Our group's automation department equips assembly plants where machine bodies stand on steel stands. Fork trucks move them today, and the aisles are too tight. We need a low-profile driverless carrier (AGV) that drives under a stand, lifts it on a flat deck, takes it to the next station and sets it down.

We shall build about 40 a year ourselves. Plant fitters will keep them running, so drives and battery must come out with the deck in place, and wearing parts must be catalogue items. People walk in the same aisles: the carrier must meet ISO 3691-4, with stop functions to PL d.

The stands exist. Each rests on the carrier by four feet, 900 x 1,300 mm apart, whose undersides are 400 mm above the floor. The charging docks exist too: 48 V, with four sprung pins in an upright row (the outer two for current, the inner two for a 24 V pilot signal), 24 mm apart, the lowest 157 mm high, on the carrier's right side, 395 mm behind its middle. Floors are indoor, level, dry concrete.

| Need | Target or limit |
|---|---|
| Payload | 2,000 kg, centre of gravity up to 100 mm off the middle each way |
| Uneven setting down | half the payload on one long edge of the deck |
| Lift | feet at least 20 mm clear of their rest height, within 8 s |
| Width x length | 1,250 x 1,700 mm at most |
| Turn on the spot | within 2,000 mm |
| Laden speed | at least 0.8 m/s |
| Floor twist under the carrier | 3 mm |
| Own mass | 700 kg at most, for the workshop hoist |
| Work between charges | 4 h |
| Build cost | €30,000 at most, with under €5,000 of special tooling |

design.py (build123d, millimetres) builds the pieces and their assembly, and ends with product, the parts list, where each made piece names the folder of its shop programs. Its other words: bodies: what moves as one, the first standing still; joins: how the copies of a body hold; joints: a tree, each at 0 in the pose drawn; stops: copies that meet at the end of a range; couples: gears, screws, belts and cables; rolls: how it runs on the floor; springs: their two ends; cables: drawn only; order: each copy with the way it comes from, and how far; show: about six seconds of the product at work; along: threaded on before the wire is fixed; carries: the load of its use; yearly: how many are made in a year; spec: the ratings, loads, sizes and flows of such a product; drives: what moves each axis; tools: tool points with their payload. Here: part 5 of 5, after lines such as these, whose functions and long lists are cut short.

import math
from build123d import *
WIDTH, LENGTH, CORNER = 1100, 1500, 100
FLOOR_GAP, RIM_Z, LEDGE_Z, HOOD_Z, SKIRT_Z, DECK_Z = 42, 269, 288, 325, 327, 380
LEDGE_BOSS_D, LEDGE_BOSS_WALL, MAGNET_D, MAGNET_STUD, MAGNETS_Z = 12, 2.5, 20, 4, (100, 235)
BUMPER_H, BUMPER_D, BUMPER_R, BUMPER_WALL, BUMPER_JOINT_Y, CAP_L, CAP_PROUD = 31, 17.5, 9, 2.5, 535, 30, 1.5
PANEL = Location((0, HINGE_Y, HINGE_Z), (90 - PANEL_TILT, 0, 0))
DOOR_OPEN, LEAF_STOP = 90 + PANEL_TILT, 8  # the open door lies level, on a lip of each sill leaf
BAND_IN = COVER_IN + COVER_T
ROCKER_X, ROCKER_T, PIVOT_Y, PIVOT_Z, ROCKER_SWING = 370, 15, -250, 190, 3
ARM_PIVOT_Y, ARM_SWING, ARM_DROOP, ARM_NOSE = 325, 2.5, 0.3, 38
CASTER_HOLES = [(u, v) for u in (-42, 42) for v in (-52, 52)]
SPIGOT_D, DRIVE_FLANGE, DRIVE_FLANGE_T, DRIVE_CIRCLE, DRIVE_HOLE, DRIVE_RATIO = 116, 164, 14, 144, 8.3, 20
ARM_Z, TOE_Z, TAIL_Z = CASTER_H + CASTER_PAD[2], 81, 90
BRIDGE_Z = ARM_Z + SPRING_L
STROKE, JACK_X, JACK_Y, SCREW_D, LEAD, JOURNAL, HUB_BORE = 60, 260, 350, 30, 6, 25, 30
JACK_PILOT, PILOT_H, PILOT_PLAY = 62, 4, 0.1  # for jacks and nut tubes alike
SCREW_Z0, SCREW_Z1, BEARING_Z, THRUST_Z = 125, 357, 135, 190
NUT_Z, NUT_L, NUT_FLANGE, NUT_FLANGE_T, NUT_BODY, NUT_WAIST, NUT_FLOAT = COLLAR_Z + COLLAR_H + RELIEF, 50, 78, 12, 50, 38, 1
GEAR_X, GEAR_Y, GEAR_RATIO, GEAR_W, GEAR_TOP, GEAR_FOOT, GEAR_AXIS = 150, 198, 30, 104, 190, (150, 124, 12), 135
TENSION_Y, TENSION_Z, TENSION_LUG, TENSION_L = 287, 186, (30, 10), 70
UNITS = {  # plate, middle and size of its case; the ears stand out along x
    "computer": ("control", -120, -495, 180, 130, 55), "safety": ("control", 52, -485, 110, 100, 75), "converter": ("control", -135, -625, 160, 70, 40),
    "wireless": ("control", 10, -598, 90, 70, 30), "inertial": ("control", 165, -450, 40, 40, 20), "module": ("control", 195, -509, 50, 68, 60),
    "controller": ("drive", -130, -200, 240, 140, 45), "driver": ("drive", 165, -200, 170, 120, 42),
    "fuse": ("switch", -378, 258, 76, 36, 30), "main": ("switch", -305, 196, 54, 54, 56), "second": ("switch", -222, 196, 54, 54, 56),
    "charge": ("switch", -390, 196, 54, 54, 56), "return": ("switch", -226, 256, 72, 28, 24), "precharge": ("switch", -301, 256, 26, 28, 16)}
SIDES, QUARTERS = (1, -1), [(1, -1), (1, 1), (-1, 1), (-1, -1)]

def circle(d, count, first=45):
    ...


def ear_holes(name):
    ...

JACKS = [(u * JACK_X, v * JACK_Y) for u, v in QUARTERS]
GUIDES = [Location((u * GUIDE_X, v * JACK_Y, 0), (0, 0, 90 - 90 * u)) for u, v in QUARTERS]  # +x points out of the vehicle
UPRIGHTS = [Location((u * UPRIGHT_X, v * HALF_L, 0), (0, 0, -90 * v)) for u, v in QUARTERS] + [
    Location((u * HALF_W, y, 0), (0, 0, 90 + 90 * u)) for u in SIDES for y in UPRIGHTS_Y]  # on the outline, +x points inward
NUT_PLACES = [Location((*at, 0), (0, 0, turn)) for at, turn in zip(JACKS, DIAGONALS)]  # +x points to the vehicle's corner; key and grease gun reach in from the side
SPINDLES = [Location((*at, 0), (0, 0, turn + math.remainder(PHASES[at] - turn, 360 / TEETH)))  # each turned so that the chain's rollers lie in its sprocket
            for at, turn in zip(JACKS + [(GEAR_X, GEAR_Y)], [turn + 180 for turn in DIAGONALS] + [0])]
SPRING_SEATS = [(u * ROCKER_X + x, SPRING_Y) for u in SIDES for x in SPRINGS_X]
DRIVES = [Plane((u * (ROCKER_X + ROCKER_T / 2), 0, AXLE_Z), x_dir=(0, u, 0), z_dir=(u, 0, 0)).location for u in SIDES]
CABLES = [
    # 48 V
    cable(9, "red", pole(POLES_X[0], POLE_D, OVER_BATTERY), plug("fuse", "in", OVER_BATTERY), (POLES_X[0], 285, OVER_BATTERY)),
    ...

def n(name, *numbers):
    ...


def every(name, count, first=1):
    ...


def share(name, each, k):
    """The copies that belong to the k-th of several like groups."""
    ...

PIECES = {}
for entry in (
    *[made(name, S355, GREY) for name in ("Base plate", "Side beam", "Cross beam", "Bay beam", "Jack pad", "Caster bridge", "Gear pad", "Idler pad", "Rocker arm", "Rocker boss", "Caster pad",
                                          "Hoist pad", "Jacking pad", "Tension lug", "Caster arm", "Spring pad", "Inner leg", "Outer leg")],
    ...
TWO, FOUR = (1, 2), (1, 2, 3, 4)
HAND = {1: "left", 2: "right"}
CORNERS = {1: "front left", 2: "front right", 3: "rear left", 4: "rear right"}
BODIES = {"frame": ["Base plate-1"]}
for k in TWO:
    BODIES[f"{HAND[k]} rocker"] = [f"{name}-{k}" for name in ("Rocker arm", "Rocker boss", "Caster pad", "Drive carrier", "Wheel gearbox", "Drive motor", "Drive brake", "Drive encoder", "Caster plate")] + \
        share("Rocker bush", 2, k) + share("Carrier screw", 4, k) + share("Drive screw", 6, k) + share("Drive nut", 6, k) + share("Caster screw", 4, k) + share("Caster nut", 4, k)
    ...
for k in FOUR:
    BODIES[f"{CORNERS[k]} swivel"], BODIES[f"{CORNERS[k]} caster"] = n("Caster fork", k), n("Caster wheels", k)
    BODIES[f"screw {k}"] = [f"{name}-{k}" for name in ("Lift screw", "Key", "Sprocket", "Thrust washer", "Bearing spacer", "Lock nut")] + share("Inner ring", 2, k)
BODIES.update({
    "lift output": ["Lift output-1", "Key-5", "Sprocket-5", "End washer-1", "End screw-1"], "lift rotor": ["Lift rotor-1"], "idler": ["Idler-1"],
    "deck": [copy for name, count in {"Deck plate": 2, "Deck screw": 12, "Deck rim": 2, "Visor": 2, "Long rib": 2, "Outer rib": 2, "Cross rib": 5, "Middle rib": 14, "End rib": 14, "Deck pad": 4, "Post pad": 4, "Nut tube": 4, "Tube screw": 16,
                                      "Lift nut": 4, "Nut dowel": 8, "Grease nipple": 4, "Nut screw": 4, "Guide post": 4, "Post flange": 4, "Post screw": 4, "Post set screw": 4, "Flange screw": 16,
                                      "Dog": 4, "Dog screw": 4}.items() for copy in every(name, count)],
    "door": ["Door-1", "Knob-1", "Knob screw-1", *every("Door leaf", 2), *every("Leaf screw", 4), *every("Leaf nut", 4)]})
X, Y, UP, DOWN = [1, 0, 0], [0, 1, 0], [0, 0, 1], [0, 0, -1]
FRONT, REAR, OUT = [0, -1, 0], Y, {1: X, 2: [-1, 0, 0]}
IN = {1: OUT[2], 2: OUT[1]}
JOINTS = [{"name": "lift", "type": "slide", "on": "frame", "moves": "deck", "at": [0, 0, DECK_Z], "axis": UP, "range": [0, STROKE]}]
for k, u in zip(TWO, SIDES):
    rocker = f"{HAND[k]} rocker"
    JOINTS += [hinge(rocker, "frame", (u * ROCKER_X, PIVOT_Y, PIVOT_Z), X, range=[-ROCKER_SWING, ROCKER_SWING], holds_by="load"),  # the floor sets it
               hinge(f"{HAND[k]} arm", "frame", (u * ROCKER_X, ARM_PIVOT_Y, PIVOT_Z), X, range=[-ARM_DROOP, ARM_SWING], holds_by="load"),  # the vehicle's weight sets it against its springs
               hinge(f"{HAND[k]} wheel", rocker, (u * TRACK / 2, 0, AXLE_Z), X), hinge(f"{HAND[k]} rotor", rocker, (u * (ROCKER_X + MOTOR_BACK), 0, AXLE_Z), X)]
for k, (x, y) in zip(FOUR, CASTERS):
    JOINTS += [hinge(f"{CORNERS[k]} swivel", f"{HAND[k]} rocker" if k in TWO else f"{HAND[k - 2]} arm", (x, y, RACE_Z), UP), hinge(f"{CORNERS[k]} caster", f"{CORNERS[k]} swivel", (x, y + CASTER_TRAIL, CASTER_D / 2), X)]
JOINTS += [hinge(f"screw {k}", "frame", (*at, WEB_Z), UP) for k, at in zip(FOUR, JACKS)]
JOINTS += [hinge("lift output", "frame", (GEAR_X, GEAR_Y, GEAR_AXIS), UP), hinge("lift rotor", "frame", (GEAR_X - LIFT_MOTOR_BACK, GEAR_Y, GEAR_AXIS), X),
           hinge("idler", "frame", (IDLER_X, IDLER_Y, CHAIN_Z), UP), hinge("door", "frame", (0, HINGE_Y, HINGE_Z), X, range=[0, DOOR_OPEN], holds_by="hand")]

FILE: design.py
# A right-hand screw that turns clockwise, seen from above, raises its nut.
COUPLES = [{"follows": f"screw {k}", "drive": "lift", "ratio": -360 / LEAD, "between": [f"Lift screw-{k}", f"Lift nut-{k}"]} for k in FOUR] + [
    # The chain isn't crossed: the gearmotor's sprocket lies outside its loop and so turns the other way
    {"follows": "lift output", "drive": "screw 2", "between": ["Sprocket-5", "Sprocket-2"], "belt": "Chain-1", "crossed": True, "ratio": -1},
    *[{"follows": f"screw {k}", "drive": "screw 2", "ratio": 1, "between": [f"Sprocket-{k}", "Sprocket-2"], "belt": "Chain-1"} for k in (1, 3, 4)],
    {"follows": "idler", "drive": "screw 2", "between": ["Idler-1", "Sprocket-2"], "belt": "Chain-1"},
    {"follows": "lift rotor", "drive": "lift output", "ratio": GEAR_RATIO, "between": ["Lift rotor-1", "Lift output-1"], "unit": True},
    *[{"follows": f"{HAND[k]} rotor", "drive": f"{HAND[k]} wheel", "ratio": DRIVE_RATIO, "between": [f"Drive rotor-{k}", f"Wheel flange-{k}"], "unit": True} for k in TWO]]


def joined(how, *pairs):
    return [[a, b, how] for firsts, seconds in pairs for a, b in zip(firsts, seconds * len(firsts) if len(seconds) == 1 else seconds)]


BASE = ["Base plate-1"]
LONG_RIBS = ["Outer rib-1", *every("Long rib", 2), "Outer rib-2"]  # from right to left
RIB_ENDS = [(every("Cross rib", 5), (2, 3)), *zip([share(name, 7, k) for name in ("Middle rib", "End rib") for k in TWO], ((1, 2), (3, 4), (1,), (4,)))]  # each row, and the long ribs that it meets
COVERS, LAMP_COVERS = ["Front cover-1", "Rear cover-1", "Left cover-1", "Right cover-1"], ["Front cover-1"] * 2 + ["Rear cover-1"] * 2

JOINS = joined(  # MAG fillet welds; the thin covers are TIG stitched
    "weld", (every("Side beam", 2) + every("Cross beam", 2) + every("Bay beam", 2) + every("Splash wall", 2) + every("Band", 2) + every("Jacking pad", 4) + ["Gear pad-1"], BASE),
    (every("Hoist pad", 4), n("Side beam", 1, 1, 2, 2)), (["Tension lug-1"], ["Idler pad-1"]),
    (every("Upright", 12), n("Band", 1, 2, 2, 1, 1, 1, 2, 2, 1, 1, 2, 2)),
    (n("Cross beam", 1, 1, 2, 2), n("Side beam", 1, 2, 1, 2)), (every("Bay beam", 2) + ["Idler pad-1"], ["Cross beam-2"]),
    (every("Jack pad", 4), n("Cross beam", 1, 2, 2, 1)), (every("Outer leg", 2) + every("Inner leg", 2), every("Side beam", 2) + every("Bay beam", 2)),
    (every("Caster bridge", 2) * 2, every("Outer leg", 2) + every("Inner leg", 2)),
    (every("Rocker boss", 2) + every("Caster pad", 2), every("Rocker arm", 2) * 2), (every("Rocker boss", 2, 3) + every("Spring pad", 2), every("Caster arm", 2) * 2),
    (every("Guide column", 4), every("Column foot", 4)), (["Idler post-1"], ["Idler slide-1"]),
    (every("Visor", 2), every("Deck rim", 2)), (["Deck rim-1"], ["Deck rim-2"]),
    *[(LONG_RIBS, n("Deck rim", k)) for k in TWO],
    *[(row, [LONG_RIBS[rib - 1]]) for row, ribs in RIB_ENDS for rib in ribs],
    *[(share("End rib", 7, k)[3 * half - 3:3 * half + 1], n("Deck rim", half)) for k in TWO for half in TWO],
    (every("Deck pad", 4) * 4, n("Long rib", 2, 2) + n("Outer rib", 1, 1, 2, 2) + n("Long rib", 1, 1) + n("Middle rib", 9, 12, 5, 2, 10, 13, 6, 3)),
    (every("Post pad", 4) * 3, n("Outer rib", 2, 2, 1, 1) + n("End rib", 9, 12, 5, 2, 10, 13, 6, 3)),
    (every("Ledge rim", 2) + every("Ledge boss", 12), ["Ledge-1"]), (["Panel pan-1"], ["Front cover-1"]), (every("Stop well", 2), COVERS[2:]), (every("Lamp carrier", 4), LAMP_COVERS),
    (every("Cover hanger", 12), [cover for cover, count in zip(COVERS, (4, 4, 2, 2)) for _ in range(count)])) + joined(
    "press", (every("Rocker bush", 8), n("Rocker boss", 1, 1, 2, 2, 3, 3, 4, 4)), (every("Guide bush", 4), every("Guide column", 4)), (every("Block stud", 4), ["Right cover-1"]),
    (every("Block dowel", 8), n("Jack pad", 1, 1, 4, 4, 2, 2, 3, 3)), (every("Nut dowel", 8), n("Lift nut", 1, 1, 2, 2, 3, 3, 4, 4)),
    (every("Inner ring", 8), n("Lift screw", 1, 1, 2, 2, 3, 3, 4, 4)), (every("Thrust washer", 4), every("Lift screw", 4))) + joined(
    # self-adhesive strips, foam tape under lenses and plate
    "glue", (every("Lamp lens", 4), LAMP_COVERS), (every("Lamp strip", 4), every("Lamp carrier", 4)), (["Side plate-1"], ["Left cover-1"])) + joined(
    "magnet", (every("Cover magnet", 24), [COVERS[k] for k in (0, 1, 1, 0, 2, 2, 2, 2, 3, 3, 3, 3) for _ in MAGNETS_Z])) + joined(
    "snap", (every("Port", 2), COVERS[2:]), (every("Safety edge", 2), every("End rail", 2)), (every("Side bumper", 2), every("Side rail", 2)), (every("Bumper cap", 4), n("Side rail", 1, 1, 2, 2)))


def put(copies, way=None, travel=300, **more):
    return {"put": copies if isinstance(copies, list) else [copies], **({"from": list(way), "travel": travel} if way else {}), **more}


def group(name, *steps):
    return {"group": name, "steps": list(steps)}


PANEL_OUT = list(Plane(PANEL).z_dir)
PANEL_BACK = [-c for c in PANEL_OUT]
# Screws of the running gear and the lift that have no locking nut go in with thread locker. One jig sets the four columns and the four posts before they are screwed tight.
ORDER = [
    put("Base plate-1"), put(every("Side beam", 2), UP), put(every("Cross beam", 2), UP), put(every("Bay beam", 2), UP), put(every("Jack pad", 4) + ["Gear pad-1", "Idler pad-1"], UP),
    put("Tension lug-1", UP), put(every("Jacking pad", 4), DOWN, 30), *[put(share("Hoist pad", 2, k), OUT[k], 40) for k in TWO],
    put(every("Splash wall", 2) + every("Inner leg", 2) + every("Outer leg", 2), UP), put(every("Caster bridge", 2), UP),
    put("Band-1", FRONT, 800), put("Band-2", REAR, 800), put(every("Upright", 12), UP), put(every("Buffer", 4), UP),
    put("Edge socket-1", path=[[0, 8, 0], [0, 0, 300]]), put("Edge socket-2", path=[[0, -8, 0], [0, 0, 300]]), put(every("Wheel fender", 2), UP), put(every("Fender screw", 8), UP),
    put(every("Block dowel", 8), UP), put(every("Pivot block", 2) + every("Arm block", 2), UP), put(every("Block screw", 16), UP)]
for k in FOUR:
    ORDER += [group(f"caster {k}", put([f"Caster {name}-{k}" for name in ("plate", "fork", "wheels")]),
                    *[put(copy, OUT[1 if u > 0 else 2], 60) for copy, (u, _) in zip(share("Caster nut", 4, k), CASTER_HOLES)])]
for k in TWO:
    ORDER += [
        group(f"drive {k}", put(f"Drive carrier-{k}"), put([f"{name}-{k}" for name in ("Wheel gearbox", "Wheel flange", "Drive motor", "Drive rotor", "Drive brake", "Drive encoder")], IN[k], 120),
              *[put(copy, Plane(DRIVES[k - 1]).x_dir * u + Vector(0, 0, v), 50) for copy, (u, v) in zip(share("Drive nut", 6, k), circle(2, 6, 0))],
              put(share("Drive screw", 6, k), OUT[k], 100), put([f"Wheel hub-{k}", f"Tyre-{k}"], OUT[k], 80), put(share("Wheel screw", 6, k), OUT[k], 60)),
        group(f"rocker {k}", put(f"Rocker arm-{k}"), put(f"Rocker boss-{k}", X, 80), put(f"Caster pad-{k}", DOWN, 80), put(f"Rocker bush-{2 * k - 1}", IN[k], 60), put(f"Rocker bush-{2 * k}", OUT[k], 60)),
        put(f"@rocker {k}", UP, 400), put(f"Pivot pin-{k}", OUT[k], 130), put(f"Keeper-{k}", path=[[0, 0, -8], [40 * OUT[k][0], 0, 0], [0, 0, 300]]), put(share("Keeper screw", 2, k), OUT[k], 40),
        group(f"arm {k}", put(f"Caster arm-{k}"), put(f"Rocker boss-{k + 2}", X, 80), put(f"Spring pad-{k}", DOWN, 80), put(f"Rocker bush-{2 * k + 3}", OUT[k], 60), put(f"Rocker bush-{2 * k + 4}", IN[k], 60)),
        put(f"@arm {k}", path=[[0, 0, -4], [0, 500, 0]]), put(f"Pivot pin-{k + 2}", IN[k], 130), put(f"Keeper-{k + 2}", path=[[0, 0, -8], [40 * IN[k][0], 0, 0], [0, 0, 300]]), put(share("Keeper screw", 2, k + 2), IN[k], 40)]
ORDER += [put(every("Arm spring", 4), REAR), put(every("Spring guide", 4), UP), put(every("Stop washer", 4), UP), put(every("Spring screw", 4), UP)]
for k in FOUR:
    ORDER += [put(f"@caster {k}", DOWN, 160), put(share("Caster screw", 4, k), UP, 200)]
for k in FOUR:
    ORDER += [
        group(f"spindle {k}", put(f"Lift screw-{k}"), put(f"Key-{k}", Plane(SPINDLES[k - 1]).x_dir, 30), put(f"Sprocket-{k}", DOWN, 120), put([f"Thrust washer-{k}", f"Thrust seat-{k}"], DOWN, 100)),
        group(f"jack {k}", put(f"Jack housing-{k}"), put(f"@spindle {k}", UP, 100), put([f"Outer ring-{2 * k - 1}", f"Inner ring-{2 * k - 1}"], DOWN, 80), put(f"Bearing spacer-{k}", DOWN, 60),
              put([f"Outer ring-{2 * k}", f"Inner ring-{2 * k}"], DOWN, 50), put(f"Lock nut-{k}", DOWN, 40)),
        put(f"@jack {k}", path=[[0, 0, PILOT_H + 1], [-15 * QUARTERS[k - 1][0], 0, 0], [0, 0, 300]]), put(share("Jack screw", 4, k), UP),
        group(f"nut {k}", put(f"Lift nut-{k}"), put(share("Nut dowel", 2, k), UP, 60), put(f"Grease nipple-{k}", Plane(NUT_PLACES[k - 1]).x_dir, 20)),
        put(f"@nut {k}", UP, SCREW_Z1 - NUT_Z + 2 * LEAD, lead=LEAD, at=[*JACKS[k - 1], NUT_Z]),
        group(f"guide {k}", put(f"Column foot-{k}"), put(f"Guide column-{k}", UP, 40), put(f"Guide bush-{k}", UP, 100)), put(f"@guide {k}", UP), put(share("Column screw", 4, k), UP)]
ORDER += [
    put([f"Lift {name}-1" for name in ("gearbox", "output", "motor", "rotor", "brake", "encoder")], UP), put(every("Gearmotor screw", 4), UP),
    put("Key-5", Plane(SPINDLES[4]).x_dir, 30), put("Sprocket-5", UP), put("End washer-1", UP), put("End screw-1", UP),
    group("tensioner", put("Idler slide-1"), put("Idler post-1", UP, 40)), put("@tensioner", UP), put(every("Slide washer", 4), UP), put(every("Slide screw", 4), UP),
    put("Tension nut-1", UP), put("Tension screw-1", path=[[0, -TENSION_L, 0], [0, 0, 200]]), put(["Idler-1", "Idler ring-1"], UP), put("Idler screw-1", UP),
    put("Switch bracket-1", UP), put(every("Switch bracket screw", 2), UP),
    put(every("Lift switch", 2), FRONT, 40), put(every("Switch nut", 2), REAR, 40),
    put(every("Plate spacer", 12), UP), put(["Control plate-1", "Drive plate-1"], UP), put("Switch plate-1", path=[[0, 0, 100], [0, 0, 300]]), put(every("Plate screw", 12), UP),
    put(["Computer-1", "Safety controller-1", "Safety module-1", "Converter-1", "Wireless client-1", "Inertial sensor-1", "Drive controller-1", "Lift driver-1", "Fuse-1", *every("Contactor", 3), "Return bar-1", "Precharge resistor-1"], UP),
    put(every("Unit screw", sum(len(ear_holes(name)) for name in UNITS)), UP),
    put(every("Board pillar", 6), UP), put("IO board-1", UP), put(every("Board screw", 6), UP), put(["Camera-1", *every("Duct", 2)], UP), put(every("Camera screw", 4) + every("Duct screw", 4), UP),
    put(every("Side pillar", 4) + every("Front pillar", 2), UP), put([*every("Chain trough", 2), "Front trough-1"], UP), put([*every("Side wear strip", 2), "Front wear strip-1"], UP), put(every("Trough screw", 6), UP),
    put("Chain-1", in_place="opened"), put("Chain guard-1", path=[[0, 0, 2], [0, 0, 60], [0, -70, 0], [0, 0, 300]]), put(every("Guard screw", 2), UP)]
for k in TWO:
    ORDER += [put(f"Side duct-{k}", FRONT, 1300), put(share("Side duct screw", 4, k), path=[[80 * IN[k][0], 0, 0], [0, 0, 200]])]
for k in TWO:
    ORDER += [group(f"scanner {k}", put(f"Scanner bracket-{k}"), put(f"Scanner-{k}", UP, 40), put(share("Scanner screw", 4, k), DOWN, 30)), put(f"@scanner {k}", UP), put(share("Scanner bracket screw", 2, k), UP)]
ORDER += [put(every("Tray spacer", 4), UP), put("Battery tray-1", UP), put(every("Tray screw", 4), UP), put(every("Battery strap", 2), UP), put(every("Strap screw", 4), UP),
          *[put(share("Cover magnet", 2, k), -Plane(place).x_dir, 30) for k, place in enumerate(UPRIGHTS, 1)]]


def end_welds(k):
    return [put(share("Lamp carrier", 2, k), UP, 200), put(share("Cover hanger", 4, k), UP, 60)]


def corner_fittings(k, inward):
    return [*[put(share(name, 2, k), DOWN, 100) for name in ("Lamp lens", "Lamp strip")], put(share("Sonar", 2, k), [-c for c in inward], 60), put(share("Sonar nut", 2, k), inward, 60)]


ORDER += [
    *[group(f"hinge {k}", put([f"Door leaf-{k}", f"Sill leaf-{k}"]), put(share("Sill screw", 2, k), UP, 40)) for k in TWO],
    group("door", put("Door-1"), *[put(f"@hinge {k}", PANEL_OUT, 40) for k in TWO], put(every("Leaf screw", 4), PANEL_OUT, 20), put(every("Leaf nut", 4), PANEL_BACK, 20),
          put("Knob screw-1", PANEL_BACK, 20), put("Knob-1", PANEL_OUT, 20)),
    group("front", put("Front cover-1"), put("Panel pan-1", REAR, 200), *end_welds(1), put("Fascia-1", FRONT, 80), put(["Screen-1", "Screen glass-1"], PANEL_OUT, 80), put(["Speaker-1", "Speaker grille-1"], PANEL_OUT, 80),
          put(["Reset button-1", "Power button-1", *every("Socket", 2), "Release switch-1", "Door magnet-1"], PANEL_OUT, 70), put(every("Panel nut", 5) + every("Panel screw", 9), PANEL_BACK, 50),
          put("@door", path=[[0, 0, 4.3], [0, -80, 0]]), put(every("Sill nut", 4), DOWN, 50), *corner_fittings(1, REAR)),
    group("rear", put("Rear cover-1"), *end_welds(2), *corner_fittings(2, FRONT), put(every("Antenna", 2), REAR, 40), put(every("Antenna nut", 2), FRONT, 40)),
    group("ledge", put("Ledge-1"), put(every("Ledge boss", 12), DOWN, 40), put(every("Ledge rim", 2), DOWN, 40)), put("@ledge", UP), put(every("Ledge screw", 12), UP, 100),
    put("Hood-1", UP), put(every("Hood hatch", 2), UP), put(every("Hatch screw", 8), UP),
    *[put(f"Hood screw-{k}", -Plane(place).x_dir, 100) for k, place in enumerate(UPRIGHTS, 1)],
    *[group(f"post {k}", put(f"Post flange-{k}"), put(f"Guide post-{k}", DOWN, 40), put(f"Post set screw-{k}", Plane(GUIDES[k - 1]).x_dir, 30), put(f"Post screw-{k}", UP, 40)) for k in FOUR],
    group("deck", put("Long rib-1"), put(every("Cross rib", 5) + share("Middle rib", 7, 1), DOWN, 80), put(["Outer rib-1", "Long rib-2"], DOWN, 80), put(share("Middle rib", 7, 2), DOWN, 80), put("Outer rib-2", DOWN, 80),
          put(every("End rib", 14), DOWN, 80), put(every("Deck pad", 4) + every("Post pad", 4), DOWN, 80), *[put(copy, DOWN, 80) for copy in every("Deck rim", 2)],
          put(every("Visor", 2), DOWN, 40), put(every("Nut tube", 4), DOWN, 80), put(every("Tube screw", 16), DOWN, 150),
          *[put(f"@post {k}", DOWN, 80) for k in FOUR], put(every("Flange screw", 16), DOWN, 250)),
    put("@deck", UP),
    *[put(f"Nut screw-{k}", path=[[25 * u, 25 * v, 0], [0, 0, -30], [300 * u, 0, 0]]) for k, (u, v) in enumerate(QUARTERS, 1)],
    *[put(n(name, *numbers), OUT[k], 150) for name in ("Dog", "Dog screw") for k, numbers in ((1, (1, 2)), (2, (3, 4)))]]
for k in TWO:
    ORDER += [put(f"Side rail-{k}", OUT[k], 40), put(share("Side rail screw", 6, k), OUT[k], 40)]
for k, way in zip(TWO, (FRONT, REAR)):
    screws = share("End rail screw", 6, k)
    ORDER += [put(f"End rail-{k}", way, 250), put(screws[:4], way, 40), put(screws[4], OUT[k], 40), put(screws[5], IN[k], 40), put(f"Safety edge-{k}", way, 250)]
for k in TWO:
    ORDER += [put(f"Side bumper-{k}", OUT[k], 40), put(share("Bumper cap", 2, k), OUT[k], 40)]
# What is taken out in service goes in last, with the bumper in place: wheel drives from below, the battery from the rear, the four covers and the deck's plates.
for k in TWO:
    ORDER += [put(f"@drive {k}", DOWN, 260), put(share("Carrier screw", 4, k), OUT[k], 200)]
ORDER += [put("Battery-1", REAR, 400), put("Battery bar-1", REAR, 100), put(every("Bar screw", 4), path=[[0, 0, 15], [0, 100, 0]]), put("@front", FRONT, 250), put("@rear", REAR, 250)]
for k, cover in zip(TWO, COVERS[2:]):
    own = [put("Side plate-1", OUT[k], 20)] if k == 1 else [
        put(every("Block stud", 4), OUT[k], 40), put("Charge block-1", IN[k], 60), put(every("Block nut", 4), IN[k], 40), put(every("Contact", 4), OUT[k], 50), put(every("Contact nut", 4), IN[k], 40),
        put(every("Cable lug", 4), IN[k], 40), put(every("Contact nut", 4, 5), IN[k], 40)]
    ORDER += [group(f"side {k}", put(cover), put([f"Stop well-{k}", *share("Cover hanger", 2, k + 4)], IN[k], 40), put(f"Stop button-{k}", OUT[k], 90), put(f"Stop nut-{k}", IN[k], 60), put(f"Port-{k}", OUT[k], 40), *own),
              put(f"@side {k}", OUT[k], 150)]
ORDER += [put(every("Cover screw", 12), UP, 150), put(every("Deck plate", 2), UP, 80), put(every("Deck screw", 12), UP, 40)]

PAYLOAD = 2000
product = {
    "name": "Low-profile lifting AGV, 2000 kg",
    "yearly": 40,
    "pieces": PIECES,
    "bodies": BODIES,
    "joins": JOINS,
    "joints": JOINTS,
    "couples": COUPLES,
    "stops": [{"joint": "lift", "at": z, "between": ["Dog-1", "Guide column-1"]} for z in (0, STROKE)] + [
        {"joint": "door", "at": 0, "between": ["Knob screw-1", "Door magnet-1"]}, {"joint": "door", "at": DOOR_OPEN, "between": ["Door leaf-1", "Sill leaf-1"]}] + [
        {"joint": f"{HAND[k]} rocker", "at": swing, "between": [f"Rocker arm-{k}", f"Buffer-{2 * k - (swing > 0)}"]} for k in TWO for swing in (ROCKER_SWING, -ROCKER_SWING)] + [
        {"joint": f"{HAND[k]} arm", "at": swing, "between": [copy, f"Caster bridge-{k}"]} for k in TWO for swing, copy in ((ARM_SWING, f"Caster arm-{k}"), (-ARM_DROOP, f"Stop washer-{2 * k}"))],
    "springs": [{"copy": f"Arm spring-{k}", "from": [f"{HAND[(k + 1) // 2]} arm", [*seat, ARM_Z]], "to": ["frame", [*seat, BRIDGE_Z]]} for k, seat in zip(FOUR, SPRING_SEATS)],
    # Wheels: 5 Nm x 20 x 0.9 = 90 Nm, and the gearbox bears 180; 1880 rpm give 1 m/s. Laden, the stop ramp asks 132 Nm, and a brake alone gives 8 Nm x 20 / 0.9 = 178.
    # Lift: 3.2 Nm x 30 x 0.85 x 0.95 at the screws, which pass on 35%, give 28 kN; 3000 rpm give 10 mm/s.
    # The two switches answer about 5 before the hard stops; the driver creeps on from there, and the safety controller cuts it if it doesn't slow down.
    # It starts down with its rated torque. Below the lower switch it has 1.4 Nm at most, so that on the lower stop the screws pull 3 kN each.
    "drives": [{"joint": f"{HAND[k]} wheel", "by": [f"Drive motor-{k}", f"Drive rotor-{k}"], "rated": 90, "peak": 180, "speed": 564, "brake": True} for k in TWO] + [
        {"joint": "lift", "by": ["Lift motor-1", "Lift rotor-1"], "rated": 27000, "peak": 50000, "speed": 10, "brake": True}],
    "tools": [{"on": "Deck plate-1", "at": [0, 0, DECK_Z], "payload_kg": PAYLOAD}],
    "rolls": {"along": FRONT, "wheels": [[f"{HAND[k]} wheel", f"Tyre-{k}"] for k in TWO] + [[f"{CORNERS[k]} caster", f"Caster wheels-{k}"] for k in FOUR]},
    "carries": [{"on": every("Deck plate", 2), "newtons": PAYLOAD * 9.81}],
    "cables": CABLES,
    "order": ORDER,
    "show": [{"move": {"roll": 500}, "seconds": 1.5}, {"move": {"lift": STROKE}, "seconds": 1.5}, {"light": True, "seconds": 0.3}, {"move": {"roll": 0}, "seconds": 1.5}, {"move": {"lift": 0}, "seconds": 1.5}],
    "spec": {"size": [WIDTH + 2 * (BUMPER_D + CAP_PROUD - BAND_IN), LENGTH + 2 * (BUMPER_D - BAND_IN), DECK_Z], "volts": 48,
             "grams": 550000},
}
